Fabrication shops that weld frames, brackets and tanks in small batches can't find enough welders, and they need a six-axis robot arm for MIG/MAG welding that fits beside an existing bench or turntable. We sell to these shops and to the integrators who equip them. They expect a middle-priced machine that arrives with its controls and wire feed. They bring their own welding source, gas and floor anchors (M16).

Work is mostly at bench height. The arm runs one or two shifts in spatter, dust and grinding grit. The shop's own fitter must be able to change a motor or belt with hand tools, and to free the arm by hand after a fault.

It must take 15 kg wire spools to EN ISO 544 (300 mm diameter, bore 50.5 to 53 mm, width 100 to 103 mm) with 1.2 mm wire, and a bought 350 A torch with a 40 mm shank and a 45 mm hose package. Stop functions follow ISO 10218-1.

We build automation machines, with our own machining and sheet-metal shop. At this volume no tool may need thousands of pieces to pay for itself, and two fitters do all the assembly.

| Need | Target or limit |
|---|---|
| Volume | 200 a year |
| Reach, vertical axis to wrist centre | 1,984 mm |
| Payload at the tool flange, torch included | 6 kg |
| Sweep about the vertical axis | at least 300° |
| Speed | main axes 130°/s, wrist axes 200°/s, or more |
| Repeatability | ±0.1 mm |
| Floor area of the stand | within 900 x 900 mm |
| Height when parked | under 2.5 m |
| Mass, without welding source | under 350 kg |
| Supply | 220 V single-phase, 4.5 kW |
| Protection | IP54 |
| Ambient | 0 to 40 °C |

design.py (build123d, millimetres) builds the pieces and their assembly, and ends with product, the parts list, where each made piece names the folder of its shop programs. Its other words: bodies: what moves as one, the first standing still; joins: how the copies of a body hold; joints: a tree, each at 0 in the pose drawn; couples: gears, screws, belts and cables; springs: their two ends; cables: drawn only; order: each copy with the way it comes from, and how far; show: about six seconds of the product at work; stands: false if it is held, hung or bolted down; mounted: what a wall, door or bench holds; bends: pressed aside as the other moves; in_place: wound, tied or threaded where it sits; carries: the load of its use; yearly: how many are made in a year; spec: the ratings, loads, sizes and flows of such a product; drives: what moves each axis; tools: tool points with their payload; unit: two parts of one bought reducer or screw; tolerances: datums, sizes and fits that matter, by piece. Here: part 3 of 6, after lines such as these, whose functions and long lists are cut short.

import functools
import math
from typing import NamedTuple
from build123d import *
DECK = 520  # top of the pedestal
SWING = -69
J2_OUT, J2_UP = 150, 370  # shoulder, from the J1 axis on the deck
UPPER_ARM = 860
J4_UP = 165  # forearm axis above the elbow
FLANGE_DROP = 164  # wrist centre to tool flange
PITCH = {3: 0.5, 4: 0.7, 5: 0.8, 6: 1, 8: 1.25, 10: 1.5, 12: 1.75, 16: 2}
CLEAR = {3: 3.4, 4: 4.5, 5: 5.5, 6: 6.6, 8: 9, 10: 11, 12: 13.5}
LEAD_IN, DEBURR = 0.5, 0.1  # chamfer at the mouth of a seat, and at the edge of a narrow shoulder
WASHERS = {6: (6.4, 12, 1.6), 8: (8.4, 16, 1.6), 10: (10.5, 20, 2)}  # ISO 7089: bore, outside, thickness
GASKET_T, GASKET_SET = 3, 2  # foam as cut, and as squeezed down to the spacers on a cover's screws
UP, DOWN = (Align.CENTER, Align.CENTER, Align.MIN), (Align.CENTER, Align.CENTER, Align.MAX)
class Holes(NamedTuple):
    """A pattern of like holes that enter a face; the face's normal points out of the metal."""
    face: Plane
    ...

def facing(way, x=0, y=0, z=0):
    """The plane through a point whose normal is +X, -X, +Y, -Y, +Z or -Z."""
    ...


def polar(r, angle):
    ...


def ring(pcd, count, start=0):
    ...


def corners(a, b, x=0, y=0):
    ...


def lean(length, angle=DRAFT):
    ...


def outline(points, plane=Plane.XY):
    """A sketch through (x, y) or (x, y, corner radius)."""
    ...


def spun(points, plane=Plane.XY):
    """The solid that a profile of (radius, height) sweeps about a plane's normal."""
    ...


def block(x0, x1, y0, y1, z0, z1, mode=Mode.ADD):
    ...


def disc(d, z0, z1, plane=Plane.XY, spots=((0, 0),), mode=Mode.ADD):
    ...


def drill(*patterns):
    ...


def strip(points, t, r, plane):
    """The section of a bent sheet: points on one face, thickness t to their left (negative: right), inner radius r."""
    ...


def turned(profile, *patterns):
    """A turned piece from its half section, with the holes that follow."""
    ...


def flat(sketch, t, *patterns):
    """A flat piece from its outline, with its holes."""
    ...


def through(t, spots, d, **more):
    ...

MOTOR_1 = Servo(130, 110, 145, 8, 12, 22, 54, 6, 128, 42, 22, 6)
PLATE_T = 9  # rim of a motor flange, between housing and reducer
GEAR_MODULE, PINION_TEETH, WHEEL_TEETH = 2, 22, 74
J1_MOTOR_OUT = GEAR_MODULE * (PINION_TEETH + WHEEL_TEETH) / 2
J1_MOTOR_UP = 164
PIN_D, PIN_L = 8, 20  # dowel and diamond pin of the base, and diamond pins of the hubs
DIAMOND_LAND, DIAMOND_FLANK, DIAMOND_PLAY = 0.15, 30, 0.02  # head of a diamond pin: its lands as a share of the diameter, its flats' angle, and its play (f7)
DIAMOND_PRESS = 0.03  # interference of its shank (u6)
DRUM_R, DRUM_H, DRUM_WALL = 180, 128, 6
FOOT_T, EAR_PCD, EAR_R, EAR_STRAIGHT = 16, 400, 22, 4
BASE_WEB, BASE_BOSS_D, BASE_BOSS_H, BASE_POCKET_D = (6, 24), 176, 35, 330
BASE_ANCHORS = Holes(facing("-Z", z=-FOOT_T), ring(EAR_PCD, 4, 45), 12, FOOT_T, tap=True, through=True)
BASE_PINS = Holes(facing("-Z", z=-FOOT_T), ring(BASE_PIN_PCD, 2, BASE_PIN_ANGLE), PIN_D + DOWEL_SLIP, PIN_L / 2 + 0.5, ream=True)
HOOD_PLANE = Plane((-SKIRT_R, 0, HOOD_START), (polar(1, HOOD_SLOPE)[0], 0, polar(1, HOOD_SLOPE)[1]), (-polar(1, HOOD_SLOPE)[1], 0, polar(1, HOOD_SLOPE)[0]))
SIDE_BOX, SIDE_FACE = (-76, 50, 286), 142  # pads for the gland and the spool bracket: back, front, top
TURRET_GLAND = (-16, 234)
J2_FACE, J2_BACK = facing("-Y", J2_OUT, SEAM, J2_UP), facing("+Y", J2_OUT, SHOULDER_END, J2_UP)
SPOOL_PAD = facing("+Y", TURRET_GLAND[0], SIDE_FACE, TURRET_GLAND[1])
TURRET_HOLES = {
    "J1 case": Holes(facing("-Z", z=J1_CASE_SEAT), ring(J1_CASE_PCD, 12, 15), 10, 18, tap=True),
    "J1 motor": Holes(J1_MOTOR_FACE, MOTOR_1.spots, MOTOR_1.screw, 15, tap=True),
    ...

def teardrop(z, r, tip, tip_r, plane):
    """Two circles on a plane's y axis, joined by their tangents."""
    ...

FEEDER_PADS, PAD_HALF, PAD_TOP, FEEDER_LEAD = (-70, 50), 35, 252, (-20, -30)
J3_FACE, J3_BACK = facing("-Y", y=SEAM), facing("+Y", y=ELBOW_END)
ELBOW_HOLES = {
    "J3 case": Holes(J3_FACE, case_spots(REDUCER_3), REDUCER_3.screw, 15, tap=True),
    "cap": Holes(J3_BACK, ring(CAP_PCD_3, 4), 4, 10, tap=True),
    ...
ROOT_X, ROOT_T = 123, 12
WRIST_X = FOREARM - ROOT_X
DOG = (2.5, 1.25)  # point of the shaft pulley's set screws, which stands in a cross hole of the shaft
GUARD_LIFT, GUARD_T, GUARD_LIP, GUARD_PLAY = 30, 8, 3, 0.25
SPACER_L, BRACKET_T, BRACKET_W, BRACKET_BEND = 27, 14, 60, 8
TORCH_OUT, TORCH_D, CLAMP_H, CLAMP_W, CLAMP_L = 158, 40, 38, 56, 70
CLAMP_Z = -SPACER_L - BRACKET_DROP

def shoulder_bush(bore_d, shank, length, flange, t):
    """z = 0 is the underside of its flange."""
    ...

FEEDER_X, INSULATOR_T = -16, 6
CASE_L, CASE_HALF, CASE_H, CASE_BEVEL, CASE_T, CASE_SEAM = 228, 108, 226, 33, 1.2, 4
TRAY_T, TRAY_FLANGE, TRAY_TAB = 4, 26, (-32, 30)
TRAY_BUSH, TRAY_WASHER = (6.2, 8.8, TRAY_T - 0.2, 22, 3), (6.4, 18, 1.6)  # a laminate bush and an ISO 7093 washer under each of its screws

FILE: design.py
TRAY_HALF, TRAY_END = CASE_HALF - CASE_T - 0.1, CASE_L / 2 - CASE_T - 0.1
TRAY_L = 2 * (TRAY_END - 2 * TRAY_T - 2)
WIRE_Y, WIRE_Z = 54, 117
# Welding plug and gas valve stand in an upright of the tray, behind a notch of the shell; the shell's back is screwed to it, and welded to the roof by an angle
GAS_AT, CURRENT_AT = (76, 38), (34, 38)
UPRIGHT_Y, UPRIGHT_H, UPRIGHT_SCREWS, NOTCH = (10, 96), 82, [(20, 72), (56, 72)], (94, 62)
ANGLE_LEG, ANGLE_Y = 16, (8, 70)
LOUVRE, LOUVRE_SPOTS = (58, 13, 6), [(x, z) for x in (-70, 0, 70) for z in (36, 59, 149, 172)]
CASE_SCREWS_X, CASE_SCREW_Z, HINGE_X, HINGE_SCREWS, LEAF_T = (-66, 66), 16, (-62, 62), (18, 24), 8
VENT_SPOTS = [(WIRE_Y + 15 * (i - 2), 24 + 12 * j) for i in range(5) for j in range(4)]
EURO_SPOTS = [(WIRE_Y + y, WIRE_Z + z) for y, z in ring(76, 3, 90)]
TRAY_SPOTS = [(x + sum(FEEDER_PADS) / 2 - FEEDER_X, y) for x, y in ELBOW_HOLES["feeder"].spots]
LEAD_SPOT = (FEEDER_LEAD[0] - FEEDER_X, FEEDER_LEAD[1])
FEED_SPOTS, FEED_FOOT, STAY_X, LEAD_HOLE = corners(110, 14, 10, 87), 6, (0, 92), 22
TRAY_HOLES = [through(TRAY_T, TRAY_SPOTS, 9), through(TRAY_T, [(x, WIRE_Y) for x in STAY_X], CLEAR[6]), through(TRAY_T, [LEAD_SPOT], LEAD_HOLE), through(TRAY_T, FEED_SPOTS, 4, tap=True),
              *[Holes(facing(way, 0, side * TRAY_HALF, CASE_SCREW_Z), [(x, 0) for x in CASE_SCREWS_X], 4, TRAY_T, tap=True, through=True) for way, side in (("-Y", -1), ("+Y", 1))],
              Holes(facing("+X", TRAY_END, TRAY_TAB[0], CASE_SCREW_Z), [(0, 0)], 4, TRAY_T, tap=True, through=True)]
UPRIGHT_FACE = facing("+X", TRAY_T - TRAY_END)
UPRIGHT_HOLES = [Holes(UPRIGHT_FACE, [GAS_AT], 16.2, TRAY_T, through=True), Holes(UPRIGHT_FACE, [CURRENT_AT], 20.2, TRAY_T, through=True), Holes(UPRIGHT_FACE, UPRIGHT_SCREWS, 4, TRAY_T, tap=True, through=True)]
STAY_T, STAY_W, CABLE_D, CLIP_X, CLIP_FOOT = 8, 24, 45, 395, 36
STAY_LINE = [(STAY_X[0] - 12, 0), (CASE_L / 2 + 8, 0), (CLIP_X - 22, WIRE_Z - CLIP_FOOT), (CLIP_X + 30, WIRE_Z - CLIP_FOOT)]

STAY_HOLES = [Holes(Plane.XY, [(x, 0) for x in STAY_X], 6, STAY_T, tap=True, through=True), Holes(facing("+Z", CLIP_X, 0, WIRE_Z - CLIP_FOOT), [(0, 0)], CLEAR[6], STAY_T, through=True)]
ROLL_AT, ROLL_D = (20, WIRE_Y, WIRE_Z - 20), 40
FEED_THREADS = Holes(facing("+X", CASE_L / 2 - CASE_T), EURO_SPOTS, 4, 6, tap=True, through=True)
HINGE_THREADS = {side: Holes(facing("-Z", y=side * HINGE_SCREWS[1] / 2), [(k * HINGE_SCREWS[0] / 2, 0) for k in (-1, 1)], 4, 6, tap=True) for side in (-1, 1)}
CLIP_THREAD = Holes(facing("-Z", z=-CLIP_FOOT), [(0, 0)], 6, 10, tap=True)


def case_line(side):
    return [(side * CASE_HALF, 0), (side * CASE_HALF, CASE_H - CASE_BEVEL), (side * (CASE_HALF - CASE_BEVEL), CASE_H), (CASE_SEAM + side * 0.5, CASE_H)]


def case_holes(side):
    """Holes of the lid (side -1) or the shell: in the side, the roof, the front and the back."""
    front, back = facing("+X", CASE_L / 2), facing("+X", CASE_T - CASE_L / 2)
    holes = [Holes(facing("+Y" if side > 0 else "-Y", 0, side * CASE_HALF, CASE_SCREW_Z), [(x, 0) for x in CASE_SCREWS_X], CLEAR[4], CASE_T),
             Holes(facing("+Z", 0, CASE_SEAM + side * HINGE_SCREWS[1] / 2, CASE_H), [(x + k * HINGE_SCREWS[0] / 2, 0) for x in HINGE_X for k in (-1, 1)], CLEAR[4], CASE_T)]
    if side < 0:
        return holes + [Holes(front, [(TRAY_TAB[0], CASE_SCREW_Z)], CLEAR[4], CASE_T)]
    return holes + [Holes(front, VENT_SPOTS + EURO_SPOTS, CLEAR[4], CASE_T), Holes(front, [(WIRE_Y, WIRE_Z)], 30, CASE_T), Holes(back, [(WIRE_Y, WIRE_Z)], 16.2, CASE_T), Holes(back, UPRIGHT_SCREWS, CLEAR[4], CASE_T)]


def flap_outline(side):
    """The front or back wall of a half case as (y, z), from the end of its bend."""
    edge, low, seam = CASE_HALF - 2 * CASE_T, CASE_H - CASE_BEVEL - lean(2 * CASE_T, 22.5), case_line(side)[-1][0]
    return [(side * edge, 0), (side * edge, low), (side * edge, low + 3), (side * (edge - CASE_H + low + 3), CASE_H), (seam, CASE_H), (seam, 0)]


def half_case(side):
    end, flap = CASE_L / 2, flap_outline(side)
    low, (length, wide, high) = flap[1][1], LOUVRE
    with BuildPart() as case:
        extrude(strip(case_line(side), side * CASE_T, CASE_T, Plane.YZ), amount=end - 2 * CASE_T, both=True)
        extrude(strip([(end, side * 90), (end, side * CASE_HALF), (-end, side * CASE_HALF), (-end, side * 90)], side * CASE_T, CASE_T, Plane.XY), amount=low, dir=(0, 0, 1))
        for x in (end - CASE_T, -end):
            extrude(outline(flap, Plane.YZ.offset(x)), amount=CASE_T, dir=(1, 0, 0))
        for sunk, mode in ((0, Mode.ADD), (CASE_T, Mode.SUBTRACT)):
            with Locations(*[Location((x, side * (CASE_HALF - sunk), z), (0, 0, 90 - 90 * side)) for x, z in LOUVRE_SPOTS]):
                Wedge(length, high, wide, high, 0, length - high, 0, align=(Align.CENTER, Align.MIN, Align.CENTER), mode=mode)
        if side > 0:
            block(-end, CASE_T - end, 0, NOTCH[0], 0, NOTCH[1], Mode.SUBTRACT)
        drill(*case_holes(side))
    return case.part


def make_feeder_lid():
    return half_case(-1)


def make_feeder_shell():
    return half_case(1)


def make_feeder_tray():
    with BuildPart() as tray:
        extrude(strip([(-TRAY_HALF, TRAY_FLANGE), (-TRAY_HALF, 0), (TRAY_HALF, 0), (TRAY_HALF, TRAY_FLANGE)], TRAY_T, TRAY_T, Plane.YZ), amount=TRAY_L / 2, both=True)
        extrude(strip([(0, 0), (TRAY_END, 0), (TRAY_END, TRAY_FLANGE)], TRAY_T, TRAY_T, Plane.XZ.offset(-TRAY_TAB[0])), amount=TRAY_TAB[1] / 2, both=True)
        extrude(strip([(0, 0), (-TRAY_END, 0), (-TRAY_END, UPRIGHT_H)], -TRAY_T, TRAY_T, Plane.XZ.offset(-UPRIGHT_Y[0])), amount=UPRIGHT_Y[1] - UPRIGHT_Y[0], dir=(0, 1, 0))
        drill(*TRAY_HOLES, *UPRIGHT_HOLES)
    return tray.part


def make_corner_angle():
    """Its outer corner lies on the y axis."""
    with BuildPart() as angle:
        extrude(strip([(ANGLE_LEG, 0), (0, 0), (0, -ANGLE_LEG)], CASE_T, CASE_T, Plane.XZ), amount=(ANGLE_Y[1] - ANGLE_Y[0]) / 2, both=True)
    return angle.part


def make_feeder_insulator():
    plate = outline([(*p, 8) for p in corners(152, 2 * PAD_HALF + 18, sum(FEEDER_PADS) / 2 - FEEDER_X, -5)])
    return flat(plate, INSULATOR_T, through(INSULATOR_T, TRAY_SPOTS, CLEAR[6]), through(INSULATOR_T, [LEAD_SPOT], LEAD_HOLE))


def make_insulating_bush():
    return shoulder_bush(*TRAY_BUSH)


def make_cable_stay():
    with BuildPart() as stay:
        extrude(strip(STAY_LINE, -STAY_T, STAY_T, Plane.XZ), amount=STAY_W / 2, both=True)
        drill(*STAY_HOLES)
    return stay.part


def make_cable_clip():
    with BuildPart() as clip:
        disc(CABLE_D + 8, -11, 11, facing("+X"))
        disc(CABLE_D + 4, 11, 34, facing("+X"))  # cuff
        disc(16, -CLIP_FOOT, -CABLE_D / 2)
        block(-9, 9, -4, 4, CABLE_D / 2, CABLE_D / 2 + 10)
        disc(CABLE_D + 0.4, -12, 35, facing("+X"), mode=Mode.SUBTRACT)
        drill(CLIP_THREAD)
    return clip.part


def hinge_leaf(side):
    """The lid's leaf (side -1) has the middle knuckle, the shell's the two outer ones and the pin."""
    pin = facing("+X", z=LEAF_T)
    own, other = ([(-16, -6.2), (6.2, 16)], [(-6.2, 6.2)]) if side > 0 else ([(-6, 6)], [(-16, -6), (6, 16)])
    with BuildPart() as leaf:
        extrude(outline([(16, side), (16, side * 20, 3), (-16, side * 20, 3), (-16, side)]), amount=LEAF_T, dir=(0, 0, 1))
        for span in other:
            disc(14.6, *span, pin, mode=Mode.SUBTRACT)
        for span in own:
            disc(14, *span, pin)
        disc(5 if side > 0 else 5.05, -16, 16, pin, mode=Mode.ADD if side > 0 else Mode.SUBTRACT)
        drill(HINGE_THREADS[side])
    return leaf.part


def make_feed_unit():
    """Insulating feed plate with wire guides, sprung pressure roll and the torch's brass connector, and the worm gear motor behind it."""
    x, y, z = ROLL_AT
    with BuildPart() as unit:
        block(-53, 73, 61, 98, TRAY_T, TRAY_T + FEED_FOOT)
        block(-34, 54, y + 8, y + 18, TRAY_T, WIRE_Z + 55)
        block(-34, CASE_L / 2 - CASE_T, y + 8, y + 18, WIRE_Z - 30, WIRE_Z + 30)
        disc(88, 0, -6, facing("+X", CASE_L / 2 - CASE_T, WIRE_Y, WIRE_Z))
        disc(22, x + 24, CASE_L / 2 - 5, facing("+X", 0, WIRE_Y, WIRE_Z))
        disc(20, -34, x - 24, facing("+X", 0, WIRE_Y, WIRE_Z))
        disc(ROLL_D - 2, -6, 9, facing("+Y", x, y, WIRE_Z + 20))
        block(x - 12, x + 12, y + 6.2, y + 9, z - 12, z + 12)
        disc(76, y + 18, y + 46, facing("+Y", x, 0, z))
        disc(30, z + 20, WIRE_Z + 80, spots=[(x - 22, y + 33)])
        disc(10.1, y, y + 40, facing("+Y", x, 0, z), mode=Mode.SUBTRACT)
        disc(24, y + 22, y + 34, facing("+Y", x, 0, z), mode=Mode.SUBTRACT)
        drill(Holes(facing("+Z", z=TRAY_T + FEED_FOOT), FEED_SPOTS, CLEAR[4], FEED_FOOT), FEED_THREADS)
    return unit.part


def make_feed_roll():
    return turned([(0, -6), (ROLL_D / 2, -6), (ROLL_D / 2, -0.6), (ROLL_D / 2 - 0.6, 0), (ROLL_D / 2, 0.6), (ROLL_D / 2, 6), (5, 6), (5, 22.1), (11.5, 22.1), (11.5, 33.9), (0, 33.9)])


def make_torch_socket():
    return turned([(0, 0), (48, 0), (48, 4), (46, 6), (28, 6), (27, 38), (25, 38), (25, 66), (0, 66)], Holes(facing("+Z", z=6), ring(76, 3, 90), CLEAR[4], 6))


def make_gas_valve():
    """Its threaded neck passes the wall, whose outer face is z = 0; a hose barb stands at each end."""
    with BuildPart() as valve:
        block(-12, 12, -12, 12, -TRAY_T, -31)
        disc(16, -TRAY_T, 8)
        disc(8, -42, 26)
        disc(26, 12, 44, facing("+Y", z=-18))  # coil
        disc(4, 26, 10, mode=Mode.SUBTRACT)
        disc(4, -42, -33, mode=Mode.SUBTRACT)
    return valve.part


def make_welding_plug():
    """The insulated panel plug that takes the cable from the welding source, with the terminal of the inner lead."""
    return turned([(0, -34), (7.5, -34), (7.5, -12), (10, -12), (10, 0), (16, 0), (16, 8), (10.5, 8), (10.5, 14), (6.5, 14), (6.5, 32), (0, 32)])


def make_conduit_fitting():
    return turned([(15, -9), (18, -9), (18, 0), (29, 0), (29, 14), (28, 16), (28, 44), (26, 52), (21.2, 52), (21.2, 20), (15, 20)])


# ---------------------------------------------------------------- wire spool, on the turret's left; its pieces lie along z from the bracket's outer face
SPOOL_AT, POST_T = (-135, 412), 8
CUP_START, CUP_DEEP, CUP_R, CUP_DRAFT, CUP_EDGE, CUP_T = 50, 148, 178, 6, 22, 2.6
CUP_NOSE_OUT, CUP_NOSE_R, CUP_NOSE_ANGLE, OUTLET_ASIDE = 190, 24, 205, 98  # the cover's nose, from whose flank the wire leaves on a tangent
SPOOL_START, SPOOL_W, SPOOL_D = 66, 100, 300
# The spool turns with a hub of acetal, which insulates the live wire; its barrel and drive pin fit EN ISO 544 spools, bore 50.5 to 53 and 100 to 103 wide
SPOOL_HUB_D, SPOOL_HUB_FLANGE, SPOOL_HUB_L, DRIVE_PIN_R, AXLE_D, BRAKE_BORE = 50, (110, 8), 128, 44.5, 30, 42
# In the hub a spring presses a pinned washer and a felt ring on with 145 N, which gives about 15 N of wire pull; a self-locking nut sets it
FELT_T, BRAKE_WASHER_T, BRAKE_PIN_R, STUD_L, STUD_IN, LOCK_NUT_T = 3, 3, 11, 105, 18, 11.4
BRAKE_SPRING = {"wire": 2, "outer": 16, "active_coils": 6, "free_length": 40, "fitted_length": 25}
POST_OUTLINE = [(x - TURRET_GLAND[0], z - TURRET_GLAND[1], r) for x, z, r in
                [(-66, 192, 8), (34, 192, 8), (34, 280, 20), (-4, 330, 30), (-4, 502, 6), (-62, 502, 6), (-62, 460, 12), (-182, 460, 30), (-182, 366, 30), (-66, 330, 30)]]
SPINDLE_SPOTS = ring(44, 4, 45)
POST_HOLES = through(POST_T, TURRET_HOLES["spool"].spots + [(SPOOL_AT[0] - TURRET_GLAND[0] + x, SPOOL_AT[1] - TURRET_GLAND[1] + y) for x, y in SPINDLE_SPOTS], CLEAR[8])
SPOOL_HUB_START, SPINDLE_END = SPOOL_START - SPOOL_HUB_FLANGE[1], 132
SPINDLE_PROFILE = [(0, 0), (40, 0), (40, CUP_START), (28, CUP_START), (28, SPOOL_HUB_START), (AXLE_D / 2 - 0.15, SPOOL_HUB_START), (AXLE_D / 2 - 0.15, SPINDLE_END - 1), (AXLE_D / 2 - 1.15, SPINDLE_END), (0, SPINDLE_END)]
SPINDLE_HOLES = [Holes(facing("-Z"), SPINDLE_SPOTS, 8, 20, tap=True), Holes(facing("+Z", z=CUP_START), ring(68, 3), 5, 11, tap=True), Holes(facing("+Z", z=SPINDLE_END), [(0, 0)], 10, STUD_IN + 3, tap=True)]
SPINDLE_PIN = Holes(facing("+Z", z=SPINDLE_END), [(BRAKE_PIN_R, 0)], 4, 6.5, ream=True)
JAM_NUT_T, BRAKE_FLOOR = 5, SPINDLE_END + 3  # a thin nut locks the stud against the spindle's face, with a flat toward the pin; the felt lies round it
SPOOL_HUB_PROFILE = [(AXLE_D / 2 + 2, 0), (SPOOL_HUB_FLANGE[0] / 2, 0), (SPOOL_HUB_FLANGE[0] / 2, SPOOL_HUB_FLANGE[1]), (SPOOL_HUB_D / 2, SPOOL_HUB_FLANGE[1]), (SPOOL_HUB_D / 2, SPOOL_HUB_L - 4), (SPOOL_HUB_D / 2 - 2, SPOOL_HUB_L),
                     (BRAKE_BORE / 2, SPOOL_HUB_L), (BRAKE_BORE / 2, BRAKE_FLOOR - SPOOL_HUB_START), (AXLE_D / 2, BRAKE_FLOOR - SPOOL_HUB_START), (AXLE_D / 2, 2)]
DRIVE_PIN_PRESS = 0.08  # interference of the steel pin in the acetal, which keeps it tight when warm
SPOOL_HUB_PIN = through(SPOOL_HUB_FLANGE[1], [(DRIVE_PIN_R, 0)], PIN_D - DRIVE_PIN_PRESS, ream=True)
LID_SEAT = CUP_DEEP + GASKET_SET  # on a washer and a second self-locking nut, which sets the squeeze of the lid's foam seal
RETAINER_D, RETAINER_L, THUMB_L = 80, 14, 20
RETAINER_PROFILE = [(SPOOL_HUB_D / 2 + 0.15, 0), (RETAINER_D / 2, 0), (RETAINER_D / 2, RETAINER_L), (SPOOL_HUB_D / 2 + 0.15, RETAINER_L)]
RETAINER_THREAD = Holes(facing("+X", RETAINER_D / 2, 0, RETAINER_L / 2), [(0, 0)], 6, (RETAINER_D - SPOOL_HUB_D) / 2 + 0.5, tap=True, through=True)
# The thumb screw's head seats on the retainer, and its tip stands in a hole of the hub: one for spools 100 wide, one for 103
HUB_CATCHES = [Holes(facing(way, side * SPOOL_HUB_D / 2, 0, SPOOL_HUB_FLANGE[1] + wide + RETAINER_L / 2), [(0, 0)], 6.5, (SPOOL_HUB_D - BRAKE_BORE) / 2 + 0.5, through=True)
               for way, side, wide in (("+X", 1, SPOOL_W + 0.2), ("-X", -1, SPOOL_W + 3.2))]
KNOB_THREAD = Holes(facing("-Z"), [(0, 0)], 10, 18, tap=True)
CUP_HOLES = [Holes(facing("+Z", z=CUP_T), [(0, 0)], 57, CUP_T, through=True), Holes(facing("+Z", z=CUP_T), SPINDLE_HOLES[1].spots, CLEAR[5], CUP_T, through=True)]
FLANK_ANGLE, OUTLET_Z = CUP_NOSE_ANGLE + math.degrees(math.acos((CUP_R - CUP_NOSE_R) / CUP_NOSE_OUT)), SPOOL_START + SPOOL_W / 2 - CUP_START
CUP_OUTLET = Plane(Vector(CUP_R + lean(OUTLET_Z, CUP_DRAFT), -OUTLET_ASIDE, OUTLET_Z).rotate(Axis.Z, FLANK_ANGLE), z_dir=(*polar(1, FLANK_ANGLE), -lean(1, CUP_DRAFT)))
CUP_OUTLET_HOLE = Holes(CUP_OUTLET.offset(1), [(0, 0)], 16.5, 5, through=True)
WINDING_R, WIRE_LEAVES = 138, -72  # a full spool, and where the wire leaves it, in degrees from the flank
CUP_RIM, LID_T = CUP_R + lean(CUP_DEEP, CUP_DRAFT), 6


def make_spool_bracket():
    return flat(outline(POST_OUTLINE), POST_T, POST_HOLES)


def make_spool_spindle():
    return turned(SPINDLE_PROFILE, *SPINDLE_HOLES, SPINDLE_PIN)


def make_spool_hub():
    return turned(SPOOL_HUB_PROFILE, SPOOL_HUB_PIN, *HUB_CATCHES)


def make_spool_retainer():
    return turned(RETAINER_PROFILE, RETAINER_THREAD)


def make_brake_washer():
    with BuildSketch() as washer:
        Circle(BRAKE_BORE / 2 - 1)
    return flat(washer.sketch, BRAKE_WASHER_T, through(BRAKE_WASHER_T, [(0, 0)], WASHERS[10][0]), through(BRAKE_WASHER_T, SPINDLE_PIN.spots, CLEAR[4]))


def make_brake_spring():
    return sleeve(BRAKE_SPRING["outer"] - 2 * BRAKE_SPRING["wire"], BRAKE_SPRING["outer"], BRAKE_SPRING["fitted_length"])


def make_spool_stud():
    return turned([(0, -STUD_L), (4.4, -STUD_L), (5, 0.6 - STUD_L), (5, 0), (0, 0)])


def make_thumb_screw():
    return turned([(0, -THUMB_L), (2.5, -THUMB_L), (3, 0.5 - THUMB_L), (3, 0), (6.5, 0), (6.5, 6), (0, 6)])


def cup_outline(grown, z=0):
    return teardrop(0, CUP_R + grown, CUP_NOSE_OUT, CUP_NOSE_R + grown, Plane.XY.offset(z).rotated((0, 0, CUP_NOSE_ANGLE - 90)))


def cup_form(inset=0, deep=CUP_DEEP):
    with BuildPart() as form:
        extrude(cup_outline(lean(deep, CUP_DRAFT) - inset, deep), amount=deep - inset, dir=(0, 0, -1), taper=CUP_DRAFT)
        fillet(form.faces().sort_by(Axis.Z)[0].edges(), CUP_EDGE - inset)
    return form.part


def make_spool_cover():
    with BuildPart() as cup:
        add(cup_form())
        add(cup_form(CUP_T), mode=Mode.SUBTRACT)
        drill(*CUP_HOLES, CUP_OUTLET_HOLE)
    return cup.part


def make_spool_lid():
    return flat(cup_outline(CUP_RIM - CUP_R), LID_T, through(LID_T, [(0, 0)], CLEAR[10]))


def make_spool_lid_seal():
    """A foam strip under the lid's edge, which the cover's rim presses into."""
    with BuildPart() as seal:
        extrude(cup_outline(CUP_RIM - CUP_R), amount=GASKET_T, dir=(0, 0, 1))
        extrude(cup_outline(CUP_RIM - CUP_R - SEAL_W), amount=GASKET_T, dir=(0, 0, 1), mode=Mode.SUBTRACT)
    return seal.part


def make_wire_spool():
    r = SPOOL_D / 2
    return turned([(25.5, 0), (r, 0), (r, 5), (WINDING_R, 5), (WINDING_R, SPOOL_W - 5), (r, SPOOL_W - 5), (r, SPOOL_W), (25.5, SPOOL_W), (25.5, SPOOL_W - 5), (100, SPOOL_W - 5), (100, 5), (25.5, 5)],
                  through(5, SPOOL_HUB_PIN.spots, 10))


def make_felt_washer():
    return sleeve(AXLE_D + 1, BRAKE_BORE - 1, FELT_T)


def make_spool_knob():
    with BuildPart() as knob:
        disc(22, 0, 10)
        with BuildSketch(Plane.XY.offset(10)):
            Circle(25)
            with PolarLocations(30, 7):
                Circle(8, mode=Mode.SUBTRACT)
        extrude(amount=14)
        drill(KNOB_THREAD)
    return knob.part


# ---------------------------------------------------------------- pedestal
PED_L, PED_W, TOP_T, SEAT_T, SEAT_W = 590, 550, 15, 15, 390
WELL_GAP, SEAT_GAP = 3.5, 2  # round the base as cast: in the top plate, and in the recess that is milled in the seat plate after welding
TUBE, TUBE_T, RAIL_LOW, FOOT_W, FOOT_PLATE_T = 40, 2, 100, 150, 15
GUSSET = (72, 85, 8)  # reach, height, thickness
LEG_X, LEG_Y, RAIL_HIGH = (PED_L - TUBE) / 2, (PED_W - TUBE) / 2, DECK - TOP_T - TUBE
LEG_L, OPEN_L, OPEN_W, OPEN_H = DECK - TOP_T - FOOT_PLATE_T, PED_L - 2 * TUBE, PED_W - 2 * TUBE, RAIL_HIGH - RAIL_LOW - TUBE
LEG_MID, OPEN_MID, PANEL_T, PANEL_IN = FOOT_PLATE_T + LEG_L / 2, RAIL_HIGH - OPEN_H / 2, 1.5, 2
POST_X, POST_D, POST_H = -217, 32, 148
# The post stands in a socket under the top plate. It bends at 14 kN, and takes the 455 J of the stretched arm and its rotor at full speed within 32 mm
SOCKET_D, SOCKET_DEEP, SOCKET_FLOOR = 52, 40, 10
POST_FLATS, POST_FLATS_H = 12, 21  # where the lug meets it: across, and down from its top
TOP_HOLES = [through(TOP_T, corners(2 * LEG_X, 2 * LEG_Y), 10, tap=True), through(TOP_T, [(POST_X, 0)], POST_D + 0.5)]
SEAT_FLOOR = SEAT_T + TOP_T - FOOT_T
SEAT_HOLES = [through(SEAT_FLOOR, BASE_ANCHORS.spots, CLEAR[12]), through(SEAT_FLOOR, [(x, -y) for x, y in BASE_PINS.spots], PIN_D, ream=True)]
SEAT_TOOLING = through(SEAT_T, corners(350, 200), 8)  # hold it on the mill
EAR_SPOTS, EAR_D = ring(EAR_PCD - EAR_STRAIGHT, 4, 45), 2 * EAR_R + EAR_STRAIGHT
FOOT_OUTLINE = [(x, y, 20 if x > 0 and y > 0 else 5) for x, y in corners(FOOT_W, FOOT_W, (FOOT_W - TUBE) / 2 - 10, (FOOT_W - TUBE) / 2 - 10)]
FOOT_HOLES = [through(FOOT_PLATE_T, [(80, 80)], 18), through(FOOT_PLATE_T, [(0, 0)], 12)]  # for an M16 anchor; vent of the leg
GUSSET_OUTLINE = [(0, 0), (GUSSET[0], 0), (GUSSET[0], 4), (4, GUSSET[1]), (0, GUSSET[1])]
POST_FOOT = -TOP_T - SOCKET_DEEP
POST_PROFILE = [(0, POST_FOOT), (POST_D / 2 - 1, POST_FOOT), (POST_D / 2, POST_FOOT + 1), (POST_D / 2, POST_H - 1), (POST_D / 2 - 1, POST_H), (0, POST_H)]
POST_THREAD = Holes(facing("-Z", z=POST_FOOT), [(0, 0)], 12, 24, tap=True)
POST_PIN = Holes(POST_THREAD.face, [(11, 0)], 4, 8, ream=True)  # keeps the flats square to the lug
SOCKET_PIN = Holes(facing("-Z", z=-SOCKET_DEEP - SOCKET_FLOOR), POST_PIN.spots, CLEAR[4], SOCKET_FLOOR, through=True)
SOCKET_PROFILE = [(CLEAR[12] / 2, -SOCKET_DEEP - SOCKET_FLOOR), (SOCKET_D / 2, -SOCKET_DEEP - SOCKET_FLOOR), (SOCKET_D / 2, 0), (POST_D / 2 + 0.6, 0), (POST_D / 2 + 0.1, -LEAD_IN), (POST_D / 2 + 0.1, -SOCKET_DEEP), (CLEAR[12] / 2, -SOCKET_DEEP)]
DOOR_T, DOOR_FLANGE, PIVOT_IN, LATCH_X = 1.5, 22, 9, -195
SIDE_GAP, TOP_GAP, DOOR_WASHER = 3, 2.5, 1
DOOR_L, DOOR_H = OPEN_L - 2 * SIDE_GAP, OPEN_H - TOP_GAP - DOOR_WASHER
SEAL_W, DOOR_SEAL_T, DOOR_SEAL_SET, DOOR_STOP_T = 10, 8, 5.9, 3  # foam strips; the door's as bought, and under its flange
PIVOT = (DOOR_L / 2 - PIVOT_IN, PIVOT_IN - PED_W / 2)
LATCH_THREADS = Holes(facing("-Z"), [(0, -32), (0, 32)], 4, 6, tap=True)
DOOR_HOLES = [Holes(facing("-Y", LATCH_X), [(0, 0)], 20, DOOR_T), Holes(facing("-Y", LATCH_X), LATCH_THREADS.spots, CLEAR[4], DOOR_T),
              Holes(facing("+Z", PIVOT[0], PIVOT_IN, DOOR_H / 2), [(0, 0)], 6.4, DOOR_T), Holes(facing("-Z", PIVOT[0], PIVOT_IN, -DOOR_H / 2), [(0, 0)], 6.4, DOOR_T)]
FRONT_RAIL_HOLE = Holes(facing("+Z", PIVOT[0], PIVOT[1] + LEG_Y, TUBE / 2), [(0, 0)], 5.2, TUBE, through=True)
REAR_SCREWS_X, REAR_SCREWS_Z = (-170, 0, 170), (-90, 90)  # all round the rear panel, which holds its seal down
REAR_RAIL_HOLES = Holes(facing("+Y", y=TUBE / 2), [(x, 0) for x in REAR_SCREWS_X], 3.3, TUBE_T, through=True)
REAR_LEG_HOLES = REAR_RAIL_HOLES._replace(spots=[(LEG_MID - OPEN_MID + z, 0) for z in REAR_SCREWS_Z])
REAR_PANEL_HOLES = through(PANEL_T, [(x, side * (OPEN_H + TUBE) / 2) for side in (1, -1) for x in REAR_SCREWS_X] + [(side * LEG_X, z) for side in (1, -1) for z in REAR_SCREWS_Z], CLEAR[4])
# The control panel's x runs toward the door, its y up, from the middle of the opening.
VENTS, VENT_W, FAN_W, FAN_PITCH = [(-112, -8), (112, -8)], 155, 120, 105
ISOLATOR_AT, STOP_AT, BUTTONS_AT = (-175, 118), (0, 118), [(68, 118), (134, 118)]
FAN_SPOTS = corners(FAN_PITCH, FAN_PITCH)
ISOLATOR_THREADS = Holes(facing("+Z", z=-PANEL_T), corners(48, 48), 4, 10, tap=True)
CONTROL_HOLES = [through(PANEL_T, VENTS, 116), through(PANEL_T, [STOP_AT, *BUTTONS_AT], 22.3), through(PANEL_T, [ISOLATOR_AT], 12),
                 through(PANEL_T, [p for at in VENTS for p in corners(FAN_PITCH, FAN_PITCH, *at)] + corners(48, 48, *ISOLATOR_AT), CLEAR[4])]
INLETS = [(-150 + 60 * k, -110) for k in range(5)]  # mains, pendant, welding source, guard switch and brake release
RELEASE, RELEASE_MAGNET, RELEASE_AT = (66, 130, 34), (43, 6), (170, 15)  # the hand-held brake release, its magnet, and where it hangs outside the side panel
CONNECTOR_AT, CONNECTOR_BASE, CONNECTOR_HOOD = (120, 110), (120, 46, 40), (94, 42, 60)  # the arm's socket inside the side panel, and its plug
CONNECTOR_THREADS = Holes(facing("-Z"), corners(104, 30), 4, 9, tap=True)
PLUNGER = [(0, -6), (8, -6), (8, -3), (6, -3), (6, 9)]  # of a push button, captive in its barrel
VENT_THREADS = Holes(facing("-Z"), FAN_SPOTS, 4, 9, tap=True)  # blind


def square_tube(length, *patterns):
    with BuildPart() as tube:
        with BuildSketch(Plane.YZ):
            RectangleRounded(TUBE, TUBE, TUBE_T)
            Rectangle(TUBE - 2 * TUBE_T, TUBE - 2 * TUBE_T, mode=Mode.SUBTRACT)
        extrude(amount=length / 2, both=True)
        drill(*patterns)
    return tube.part


def make_leg():
    return square_tube(LEG_L)


def make_rear_leg():
    return square_tube(LEG_L, REAR_LEG_HOLES)


def make_side_rail():
    return square_tube(OPEN_W)


def make_front_rail():
    return square_tube(OPEN_L, FRONT_RAIL_HOLE)


def make_rear_rail():
    return square_tube(OPEN_L, REAR_RAIL_HOLES)


def well(gap):
    """The outline of the base's foot and ears, with a gap all round."""
    with BuildSketch() as sketch:
        Circle(DRUM_R + 0.5 + gap)
        with Locations(*EAR_SPOTS):
            Circle(EAR_D / 2 + gap)
    return sketch.sketch


def make_top_plate():
    opening = well(WELL_GAP)
    with BuildSketch() as sketch:
        RectangleRounded(PED_L, PED_W, TUBE_T)
        add(opening, mode=Mode.SUBTRACT)
    return flat(sketch.sketch, TOP_T, *TOP_HOLES)


def seat_outline():
    with BuildSketch() as sketch:
        RectangleRounded(SEAT_W, SEAT_W, 30)
        Circle(BASE_POCKET_D / 2 - 5, mode=Mode.SUBTRACT)
        with Locations((POST_X, 0)):
            Circle(SOCKET_D / 2 + 2, mode=Mode.SUBTRACT)
    return sketch.sketch


def make_seat_plate():
    with BuildPart() as plate:
        extrude(seat_outline(), amount=SEAT_T, dir=(0, 0, 1))
        extrude(Pos(0, 0, SEAT_FLOOR) * well(SEAT_GAP), amount=SEAT_T, dir=(0, 0, 1), mode=Mode.SUBTRACT)
        drill(*SEAT_HOLES, SEAT_TOOLING)
    return plate.part


def make_post_socket():
    return turned(SOCKET_PROFILE, SOCKET_PIN)


def make_foot_plate():
    return flat(outline(FOOT_OUTLINE), FOOT_PLATE_T, *FOOT_HOLES)


def make_gusset():
    return flat(outline(GUSSET_OUTLINE), GUSSET[2])


def make_stop_post():
    with BuildPart() as post:
        add(turned(POST_PROFILE, POST_THREAD, POST_PIN))
        for side in (-1, 1):
            block(-POST_D, POST_D, side * POST_FLATS / 2, side * POST_D, POST_H - POST_FLATS_H, POST_H, Mode.SUBTRACT)
    return post.part


def make_control_panel():
    return flat(outline(corners(OPEN_W, OPEN_H)), PANEL_T, *CONTROL_HOLES)


def make_side_panel():
    return flat(outline(corners(OPEN_W, OPEN_H)), PANEL_T, through(PANEL_T, INLETS, 20.3), through(PANEL_T, [(CONNECTOR_AT[0] + x, CONNECTOR_AT[1] + y) for x, y in CONNECTOR_THREADS.spots], CLEAR[4]))


def make_rear_panel():
    return flat(outline([(*p, 4) for p in corners(OPEN_L + 2 * TUBE - 8, OPEN_H + 2 * TUBE - 8)]), PANEL_T, REAR_PANEL_HOLES)


def band(length, high, t):
    """A flat frame round an opening."""
    with BuildSketch() as frame:
        Rectangle(length + 2 * SEAL_W, high + 2 * SEAL_W)
        Rectangle(length, high, mode=Mode.SUBTRACT)
    return flat(frame.sketch, t)


def make_door_stop():
    return band(OPEN_L - 2 * SEAL_W, OPEN_H - 2 * SEAL_W, DOOR_STOP_T)


def make_door_seal():
    return band(OPEN_L - 2 * SEAL_W, OPEN_H - 2 * SEAL_W, DOOR_SEAL_T)


def make_rear_panel_seal():
    return band(OPEN_L + 2 * TUBE_T, OPEN_H + 2 * TUBE_T, GASKET_T)


def make_door():
    with BuildPart() as door:
        edge = 2 * DOOR_T
        extrude(strip([(-DOOR_L / 2, DOOR_FLANGE), (-DOOR_L / 2, 0), (DOOR_L / 2, 0), (DOOR_L / 2, DOOR_FLANGE)], DOOR_T, DOOR_T, Plane.XY), amount=DOOR_H / 2 - edge, both=True)
        extrude(strip([(DOOR_FLANGE, DOOR_H / 2), (0, DOOR_H / 2), (0, -DOOR_H / 2), (DOOR_FLANGE, -DOOR_H / 2)], DOOR_T, DOOR_T, Plane.YZ), amount=DOOR_L / 2 - edge, both=True)
        drill(*DOOR_HOLES)
    return door.part


LATCH_DEEP, CAM_WING = TUBE + 0.05, 13  # the door's seal holds the cam against the back of the leg
CAM_THREAD = Holes(facing("-Z", z=-LATCH_DEEP - 3), [(0, 0)], 5, 10, tap=True)


def make_latch_housing():
    with BuildPart() as housing:
        with BuildSketch():
            SlotOverall(94, 32, rotation=90)
        extrude(amount=8)
        fillet(housing.faces().sort_by(Axis.Z)[-1].edges(), 2.5)
        disc(19.6, 0, -30)
        disc(12.1, 8, -30, mode=Mode.SUBTRACT)
        drill(LATCH_THREADS._replace(through=True))
    return housing.part


def make_latch_handle():
    with BuildPart() as handle:
        with BuildSketch(Plane.XY.offset(8.05)):
            SlotOverall(66, 18, rotation=90)
        extrude(amount=4)
        disc(12, 9, -LATCH_DEEP)
        disc(16, -30.05, -LATCH_DEEP)
        block(-4, 4, -4, 4, -LATCH_DEEP, -LATCH_DEEP - 3)
        drill(CAM_THREAD, Holes(facing("+Z", z=12.05), [(0, -20)], 8, 1))
    return handle.part


def make_latch_cam():
    """Its tip has a wing bent back at 20 degrees on each side, which draws the door onto its seal."""
    with BuildPart() as cam:
        with BuildSketch():
            with Locations((-22, 0)):
                SlotCenterToCenter(44, 20)
            Rectangle(8, 8, mode=Mode.SUBTRACT)
        extrude(amount=3)
        drop = lean(CAM_WING, 20)
        extrude(strip([(-6 - CAM_WING, 3 - drop), (-6, 3), (6, 3), (6 + CAM_WING, 3 - drop)], -3, 3, Plane.YZ.offset(-74)), amount=28, dir=(1, 0, 0))
    return cam.part


def make_vent_grille():
    half = VENT_W / 2
    with BuildPart() as grille:
        block(-half, half, -half, half, 0, 11.5)
        block(-46, 46, -half + 22, half - 8, 0, 11.5, Mode.SUBTRACT)
        for k in range(11):
            y = half - 12 * k
            extrude(outline([(y, 8), (y, 10), (y - 9, 17), (y - 11, 17), (y - 3, 8)], Plane.YZ), amount=half, both=True)
        block(-half, half, -half, -half + 20, 10, 15)
        drill(VENT_THREADS)
    return grille.part


def make_fan():
    with BuildPart() as fan:
        with BuildSketch():
            RectangleRounded(FAN_W, FAN_W, 6)
            Circle(57, mode=Mode.SUBTRACT)
            Circle(22)
        extrude(amount=25)
        with Locations((0, 0, 12)):
            with PolarLocations(39, 7):
                Box(40, 26, 1.5, rotation=(35, 0, 0))
        drill(through(25, FAN_SPOTS, CLEAR[4]))
    return fan.part


def make_isolator_front():
    with BuildPart() as front:
        extrude(outline([(*p, 4) for p in corners(76, 76)]), amount=8, dir=(0, 0, 1))
        add(spun([(0, 8), (22, 8), (17, 28), (0, 28)]))
        extrude(outline([(-6, 20), (6, 20), (5, -42), (-5, -42)], Plane.XY.offset(16)), amount=18, dir=(0, 0, 1))
        disc(8, 0, -PANEL_T)
        drill(Holes(facing("+Z", z=8), ISOLATOR_THREADS.spots, CLEAR[4], 8, sink=(8, 3)))
    return front.part


def make_isolator_contacts():
    with BuildPart() as contacts:
        block(-29, 29, -29, 29, -PANEL_T, -50)
        drill(ISOLATOR_THREADS, *[Holes(facing(way, side * 29, 0, -36), corners(28, 12), 8, 3) for way, side in (("+X", 1), ("-X", -1))])
    return contacts.part


def make_button_barrel():
    return turned([(0, -16), (11, -16), (11, 0), (14.75, 0), (14.75, 8), (13.5, 9), *PLUNGER[::-1]])


def make_button_cap():
    return turned([*PLUNGER, (13, 9), (13, 12, 2), (0, 13)])


def make_button_contacts():
    """Fixing ring and contact block."""
    with BuildPart() as contacts:
        disc(29, -PANEL_T, -18)
        block(-15, 15, -19, 19, -18, -50)
        disc(22, 0, -16.5, mode=Mode.SUBTRACT)
    return contacts.part


def make_stop_head():
    return turned([*PLUNGER, (12, 9), (12, 20), (20, 22), (20, 32, 4), (0, 36)])


def make_stop_label():
    return turned([(11.1, 0), (30, 0), (30, 1), (11.1, 1)])

def make_arm_socket():
    with BuildPart() as housing:
        extrude(outline([(*p, 4) for p in corners(*CONNECTOR_BASE[:2])]), amount=CONNECTOR_BASE[2], dir=(0, 0, 1))
        drill(CONNECTOR_THREADS)
    return housing.part


def make_arm_plug():
    with BuildPart() as plug:
        extrude(outline([(*p, 4) for p in corners(*CONNECTOR_HOOD[:2])]), amount=CONNECTOR_HOOD[2] - 12, dir=(0, 0, 1))
        disc(CONNECTOR_HOOD[1], 0, CONNECTOR_HOOD[2])
    return plug.part


def make_lifting_eye():
    with BuildPart() as eye:
        with Locations(Location((0, 0, 25), (90, 0, 0))):
            Torus(17.5, 5)
        Cone(12.5, 10, 8, align=UP)
        disc(10, 0, -17)
    return eye.part


# ---------------------------------------------------------------- controller, on a plate over the pedestal's floor
class Unit(NamedTuple):
    """A bought electrical unit with a lug at each end."""
    size: tuple
    places: list
    fins: int = 0

    @property
    def lugs(self):
        return [(0, side * (self.size[1] / 2 + 7)) for side in (-1, 1)]

    def port(self, copy=0, end=0, across=0):
        """A terminal on its top, in the plate's coordinates."""
        x, y = self.places[copy]
        return x + across, y + end * (self.size[1] / 2 - 12), CHASSIS_T + self.size[2] + 8


FLOOR_Z, CHASSIS_LIFT, CHASSIS_T, CHASSIS_X = RAIL_LOW + TUBE - 6, 12, 6, 15
CHASSIS, CHASSIS_SPOTS = (440, 440), corners(420, 420)
UNITS = {"Large servo drive": Unit((72, 160, 150), [(-165, 110), (-87, 110)], 5), "Small servo drive": Unit((52, 160, 150), [(-19 + 58 * k, 110) for k in range(4)], 3),
         "Motion controller": Unit((90, 140, 48), [(-40, -70)]), "Power supply": Unit((30, 215, 115), [(68, -95)]), "Mains filter": Unit((50, 80, 45), [(-170, -50)]),
         "Breaker": Unit((36, 70, 68), [(-170, -160)]), "Contactor": Unit((45, 70, 80), [(-118, -160), (29, -50)]), "Safety relay": Unit((45, 80, 100), [(-115, -50)]),
         "Braking resistor": Unit((26, 160, 50), [(202, 100)], 2), "Battery box": Unit((80, 30, 24), [(-40, -188)]),
         "Control breaker": Unit((36, 70, 68), [(27, -160)]), "Feed speed controller": Unit((34, 110, 70), [(109, -70)]), "Fuse terminal": Unit((30, 28, 60), [(104, -172)])}
BOARD, BOARD_AT, BOARD_LIFT = (76, 150, 1.6), (172, -95), 10
BOARD_SPOTS = corners(BOARD[0] - 10, BOARD[1] - 10) + [(BOARD[0] / 2 - 5, side * 30) for side in (-1, 1)]
BOARD_PLUGS = [(18, -64), (-14, -64), (30, 0)]  # supply, brake commands, brake outputs
CHASSIS_HOLES = [through(CHASSIS_T, CHASSIS_SPOTS, CLEAR[5]), through(CHASSIS_T, [(BOARD_AT[0] + x, BOARD_AT[1] + y) for x, y in BOARD_SPOTS], 3, tap=True),
                 through(CHASSIS_T, [(x + a, y + b) for unit in UNITS.values() for x, y in unit.places for a, b in unit.lugs], 4, tap=True)]
# The arm's harness lies on a smooth tray over the drives, and slides on it as J1 turns
HARNESS_TRAY_X, HARNESS_TRAY_W, HARNESS_TRAY_T, HARNESS_TRAY_RIM = (-198, 170), 440, 2, 30
TRAY_POST_D, TRAY_POST_L, TRAY_POST_HOLES = 12, 226, through(CHASSIS_T, corners(270, 416, -9), CLEAR[5])
TRAY_POST_PROFILE = [(0, 0), (TRAY_POST_D / 2 - LEAD_IN, 0), (TRAY_POST_D / 2, LEAD_IN), (TRAY_POST_D / 2, TRAY_POST_L - LEAD_IN), (TRAY_POST_D / 2 - LEAD_IN, TRAY_POST_L), (0, TRAY_POST_L)]
TRAY_POST_THREADS = [Holes(facing(way, z=z), [(0, 0)], 5, 13, tap=True) for way, z in (("-Z", 0), ("+Z", TRAY_POST_L))]
HARNESS_TRAY_HOLES = through(HARNESS_TRAY_T, TRAY_POST_HOLES.spots, CLEAR[5])
HARNESS_TRAY_LINE = [(side * HARNESS_TRAY_W / 2, z) for side, z in ((-1, HARNESS_TRAY_RIM), (-1, 0), (1, 0), (1, HARNESS_TRAY_RIM))]
EARTH_SPOTS, STRAP_X, STRAP_Y = [(-232, y) for y in (-60, 0, 60)], 245, 130  # floor studs of the mains' earth, the drives' and the arm's; those of the door's and the rear panel's straps
FLOOR_HOLES = through(PANEL_T, [(CHASSIS_X + x, y) for x, y in CHASSIS_SPOTS], 7.1)


def make_floor_panel():
    return flat(outline(corners(OPEN_L, OPEN_W)), PANEL_T, FLOOR_HOLES)


def make_chassis_plate():
    return flat(outline([(*p, 5) for p in corners(*CHASSIS)]), CHASSIS_T, *CHASSIS_HOLES, TRAY_POST_HOLES)


def make_tray_post():
    return turned(TRAY_POST_PROFILE, *TRAY_POST_THREADS)


def make_harness_tray():
    start, end = HARNESS_TRAY_X
    t = HARNESS_TRAY_T
    with BuildPart() as tray:
        extrude(strip(HARNESS_TRAY_LINE, t, t, Plane.YZ.offset(start + 3 * t)), amount=end - start - 3 * t, dir=(1, 0, 0))
        extrude(strip([(start, HARNESS_TRAY_RIM), (start, 0), (0, 0)], t, t, Plane.XZ), amount=HARNESS_TRAY_W / 2 - 3 * t, both=True)
        drill(HARNESS_TRAY_HOLES)
    return tray.part


def make_brake_release():
    """A hand-held box with a key switch and a button for each axis; its back is at z = 0, its lead at the lower end."""
    wide, long, high = RELEASE
    with BuildPart() as box:
        extrude(outline([(*p, 8) for p in corners(wide, long)]), amount=high, dir=(0, 0, 1))
        disc(14, high, high + 3, spots=[(x, y) for x in (-14, 14) for y in (-44, -20, 4)])
        disc(22, high, high + 6, spots=[(0, 38)])
        disc(14, 0, 16, facing("-Y", 0, -long / 2, high / 2))
    return box.part


def make_release_magnet():
    d, high = RELEASE_MAGNET
    return turned([(0, -high), (d / 2 - 1, -high), (d / 2, 1 - high), (d / 2, 0), (0, 0)])


def make_earth_lug():
    with BuildPart() as lug:
        with BuildSketch():
            with Locations((0, -4)):
                SlotCenterToCenter(8, 10, rotation=90)
            Circle(2.65, mode=Mode.SUBTRACT)
        extrude(amount=1)
        disc(6, 8, 18, facing("-Y", z=3))
    return lug.part


def make_brake_board():
    return flat(outline([(*p, 3) for p in corners(*BOARD[:2])]), BOARD[2], through(BOARD[2], BOARD_SPOTS, 3.2))


def electrical_unit(name):
    unit = UNITS[name]
    wide, long, high = unit.size
    with BuildPart() as case:
        block(-wide / 2, wide / 2, -long / 2, long / 2, 0, high)
        block(-10, 10, -long / 2 - 14, long / 2 + 14, 0, 2)
        for k in range(unit.fins):
            block(-wide / 2, wide / 2, -long / 2 + 4, long / 2 - 4, 6 + 9 * k, 11 + 9 * k, Mode.SUBTRACT)
        if unit.fins:
            block(-wide / 4, wide / 4, -long / 2, long / 2, 0, high)
        for end in (-1, 0, 1) if long > 60 else (0,):  # plug-in terminals
            block(-wide / 2 + 3, wide / 2 - 3, end * (long / 2 - 12) - 7, end * (long / 2 - 12) + 7, high, high + 8)
        drill(through(2, unit.lugs, CLEAR[4]))
    return case.part


# ---------------------------------------------------------------- standard parts
CABLE_GLANDS = {12: (15, 21, 7, 7), 16: (19, 23, 7, 10), 20: (25, 27, 8, 13)}  # by thread: across flats, height, thread's length, thickest cable
LOCKNUTS = {16: (22, 5), 20: (26, 6)}  # across flats, thickness


def socket(af, top, depth):
    with BuildSketch(Plane.XY.offset(top)) as key:
        RegularPolygon(af / 2, 6, major_radius=False)
    extrude(key.sketch, amount=-depth, mode=Mode.SUBTRACT)


@functools.cache
def screw(name):
    """A socket cap screw M6x20, or a button head screw B4x8."""
    d, length = map(int, name[1:].split("x"))
    with BuildPart() as part:
        if name[0] == "M":
            r = {3: 5.5, 4: 7, 5: 8.5, 6: 10, 8: 13, 10: 16, 12: 18}[d] / 2
            add(spun([(0, -length), (d / 2, -length), (d / 2, 0), (r, 0), (r, 0.9 * d), (r - 0.1 * d, d), (0, d)]))
            socket({3: 2.5, 4: 3, 5: 4, 6: 5, 8: 6, 10: 8, 12: 10}[d], d, d / 2)
        else:
            add(spun([(0, -length), (d / 2, -length), (d / 2, 0), (0.95 * d, 0), (0.95 * d, 0.1 * d), (0.75 * d, 0.38 * d), (0.4 * d, 0.55 * d), (0, 0.55 * d)]))
            socket({3: 2, 4: 2.5, 5: 3}[d], 0.55 * d, 0.33 * d)
    return part.part


def set_screw(d, length):
    with BuildPart() as part:
        add(spun([(0, -length), (0.4 * d, -length), (d / 2, 0.1 * d - length), (d / 2, 0), (0, 0)]))
        socket(d / 2, 0, 0.4 * d)
    return part.part


def make_dog_screw():
    with BuildPart() as part:
        add(spun([(0, -6), (DOG[0] / 2, -6), (DOG[0] / 2, DOG[1] - 6), (2, DOG[1] - 6), (2, 0), (0, 0)]))
        socket(2, 0, 1.5)
    return part.part


def pin(d, length):
    return turned([(0, 0), (0.4 * d, 0), (d / 2, 0.1 * d), (d / 2, length - 0.1 * d), (0.4 * d, length), (0, length)])


def diamond_pin(d, length, head):
    """A locating pin with a round shank. Its head bears on two lands, at +y and -y, and gives way along x, toward the spigot that centres the joint."""
    land, r = DIAMOND_LAND * d / 2, (d - DIAMOND_PLAY) / 2
    waist = land + lean(r, DIAMOND_FLANK)
    with BuildSketch() as section:
        Circle(r)
        add(outline([(waist, 0), (land, r), (-land, r), (-waist, 0), (-land, -r), (land, -r)]), mode=Mode.INTERSECT)
    with BuildPart() as part:
        add(pin(d + DIAMOND_PRESS, length))
        with BuildSketch(Plane.XY.offset(length - head)):
            Circle(d)
            add(section.sketch, mode=Mode.SUBTRACT)
        extrude(amount=head, mode=Mode.SUBTRACT)
    return part.part


def make_tapping_screw():
    return turned([(0, -13), (2.1, -9.6), (2.1, 0), (4, 0), (4, 2), (2.6, 3.5), (0, 3.5)])


def make_grease_plug():
    with BuildPart() as plug:
        add(spun([(0, -8), (5, -8), (5, 0), (7, 0), (7, 3), (0, 3)]))
        socket(5, 3, 5)
    return plug.part


def sleeve(inner, outer, length):
    return turned([(inner / 2, 0), (outer / 2, 0), (outer / 2, length), (inner / 2, length)])


def make_clinch_nut():
    return turned([(2.5, -0.9), (3.2, -0.9), (3.2, 0), (4.35, 0), (4.35, 2), (2.5, 2)])


def nut(d, af, t):
    with BuildSketch() as face:
        RegularPolygon(af / 2, 6, major_radius=False)
        Circle(d / 2, mode=Mode.SUBTRACT)
    return flat(face.sketch, t)


def make_self_locking_nut():
    with BuildPart() as part:
        add(nut(10, 16, 8.4))
        add(spun([(5, 8.4), (7.5, 8.4), (6.4, LOCK_NUT_T), (5, LOCK_NUT_T)]))
    return part.part


def cable_gland(d):
    af, high, thread, cable_d = CABLE_GLANDS[d]
    with BuildPart() as gland:
        add(spun([(cable_d / 2, -thread), (d / 2, -thread), (d / 2, 0), (af / 2 - 0.5, 0), (af / 2 - 0.5, high - 2, 3), (cable_d / 2, high)]))
        add(nut(d - 1, af, high / 4))
    return gland.part


def hex_standoff(m, af, length, stud, tapped_depth):
    undercut = 1.5 * PITCH[m]
    with BuildPart() as standoff:
        disc(1.18 * af, 0, length)
        chamfer(standoff.edges().filter_by(GeomType.CIRCLE), 0.08 * af)
        with BuildSketch():
            RegularPolygon(af / 2, 6, major_radius=False, rotation=30)
        extrude(amount=length, mode=Mode.INTERSECT)
        disc(m, length, length - tapped_depth, mode=Mode.SUBTRACT)
        disc(m - 1.3 * PITCH[m], 0, -undercut)
        disc(m, -undercut, -stud)
        chamfer(standoff.edges().group_by(Axis.Z)[0], 0.6 * PITCH[m])
    return standoff.part


def make_board_standoff():
    return hex_standoff(3, 5.5, BOARD_LIFT, 6, 6)


def make_guard_standoff():
    return hex_standoff(4, 7, GUARD_LIFT, 8, 10)


def make_weld_stud():
    return turned([(0, 0), (3.25, 0), (3.25, 1), (2.5, 1), (2.5, 10), (0, 10)])


def o_ring(bore_d, cord):
    with BuildPart() as torus:
        Torus((bore_d + cord) / 2, cord / 2)
    return torus.part


def lip_seal(shaft, od, width):
    """A rotary shaft seal to DIN 3760, open toward +z."""
    r = shaft / 2
    return turned([(r + 2, 0), (od / 2, 0), (od / 2, width), (od / 2 - 2, width), (od / 2 - 2, 2), (r + 3, 2), (r + 3, width - 0.5), (r + 1.5, width - 0.5), (r, 0.7 * width)])


def bearing_rings(bore_d, od, width):
    """Inner and outer ring of a rolling bearing, its balls or rollers shown as a band."""
    a, b, c = bore_d / 2, (2 * bore_d + od) / 6, od / 2
    band = [(b, 0), (b, 0.3 * width), (b + 1, 0.3 * width), (b + 1, 0.7 * width), (b, 0.7 * width), (b, width)]
    return turned([(a, 0), *band, (a, width)]), turned([(c, 0), *[(r + 0.04, z + (0.04 if k > 2 else -0.04) * (0 < k < 5)) for k, (r, z) in enumerate(band)], (c, width)])


# ---------------------------------------------------------------- where things stand
FLIP = Rot(180, 0, 0)


def spin(angle):
    return Rot(0, 0, angle)


BASE = Pos(0, 0, DECK)
TURRET = BASE * spin(SWING)
ARM = TURRET * Pos(J2_OUT, 0, J2_UP)
ELBOW = ARM * Pos(0, 0, UPPER_ARM)
FORE = ELBOW * Pos(ROOT_X, 0, J4_UP)
WRIST = FORE * Pos(WRIST_X, 0, 0)
TOOL = WRIST * Pos(0, 0, -FLANGE_DROP)
BRACKET = TOOL * Pos(0, 0, -SPACER_L)
TORCH = TOOL * Pos(TORCH_OUT, 0, CLAMP_Z)
FEEDER = ELBOW * Pos(FEEDER_X, 0, PAD_TOP + INSULATOR_T)
STAY = FEEDER * Pos(0, WIRE_Y, 0)
CLIP = STAY * Pos(CLIP_X, 0, WIRE_Z)
SOCKET = FEEDER * facing("+X", CASE_L / 2, WIRE_Y, WIRE_Z).location
HOOD = TURRET * HOOD_PLANE.location
POST = TURRET * SPOOL_PAD.location * Pos(0, 0, POST_T) * FLIP
SPOOL = TURRET * facing("+Y", SPOOL_AT[0], SIDE_FACE + POST_T, SPOOL_AT[1]).location
CUP = SPOOL * Pos(0, 0, CUP_START)
SPOOL_HUB, RETAINER = SPOOL * Pos(0, 0, SPOOL_HUB_START), SPOOL * Pos(0, 0, SPOOL_START + SPOOL_W)
SPRING_SEAT = SPOOL * Pos(0, 0, BRAKE_FLOOR + FELT_T + BRAKE_WASHER_T)
STUD_WASHERS = [SPRING_SEAT * Pos(0, 0, BRAKE_SPRING["fitted_length"]), CUP * Pos(0, 0, LID_SEAT - WASHERS[10][2])]
HOLDER, STOP_POST, POST_SOCKET = TURRET * Pos(0, 0, J1_MOTOR_UP), Pos(POST_X, 0, DECK), Pos(POST_X, 0, DECK - TOP_T)
J1_INPUT = TURRET * spin(180 / WHEEL_TEETH)
PINION = TURRET * Pos(-J1_MOTOR_OUT, 0, J1_MOTOR_UP - MOTOR_1.shaft_l)
J2, J3 = TURRET * J2_FACE.location, ELBOW * J3_FACE.location
J2_CASE, J3_CASE = J2 * Pos(0, 0, PLATE_T), J3 * Pos(0, 0, PLATE_T)
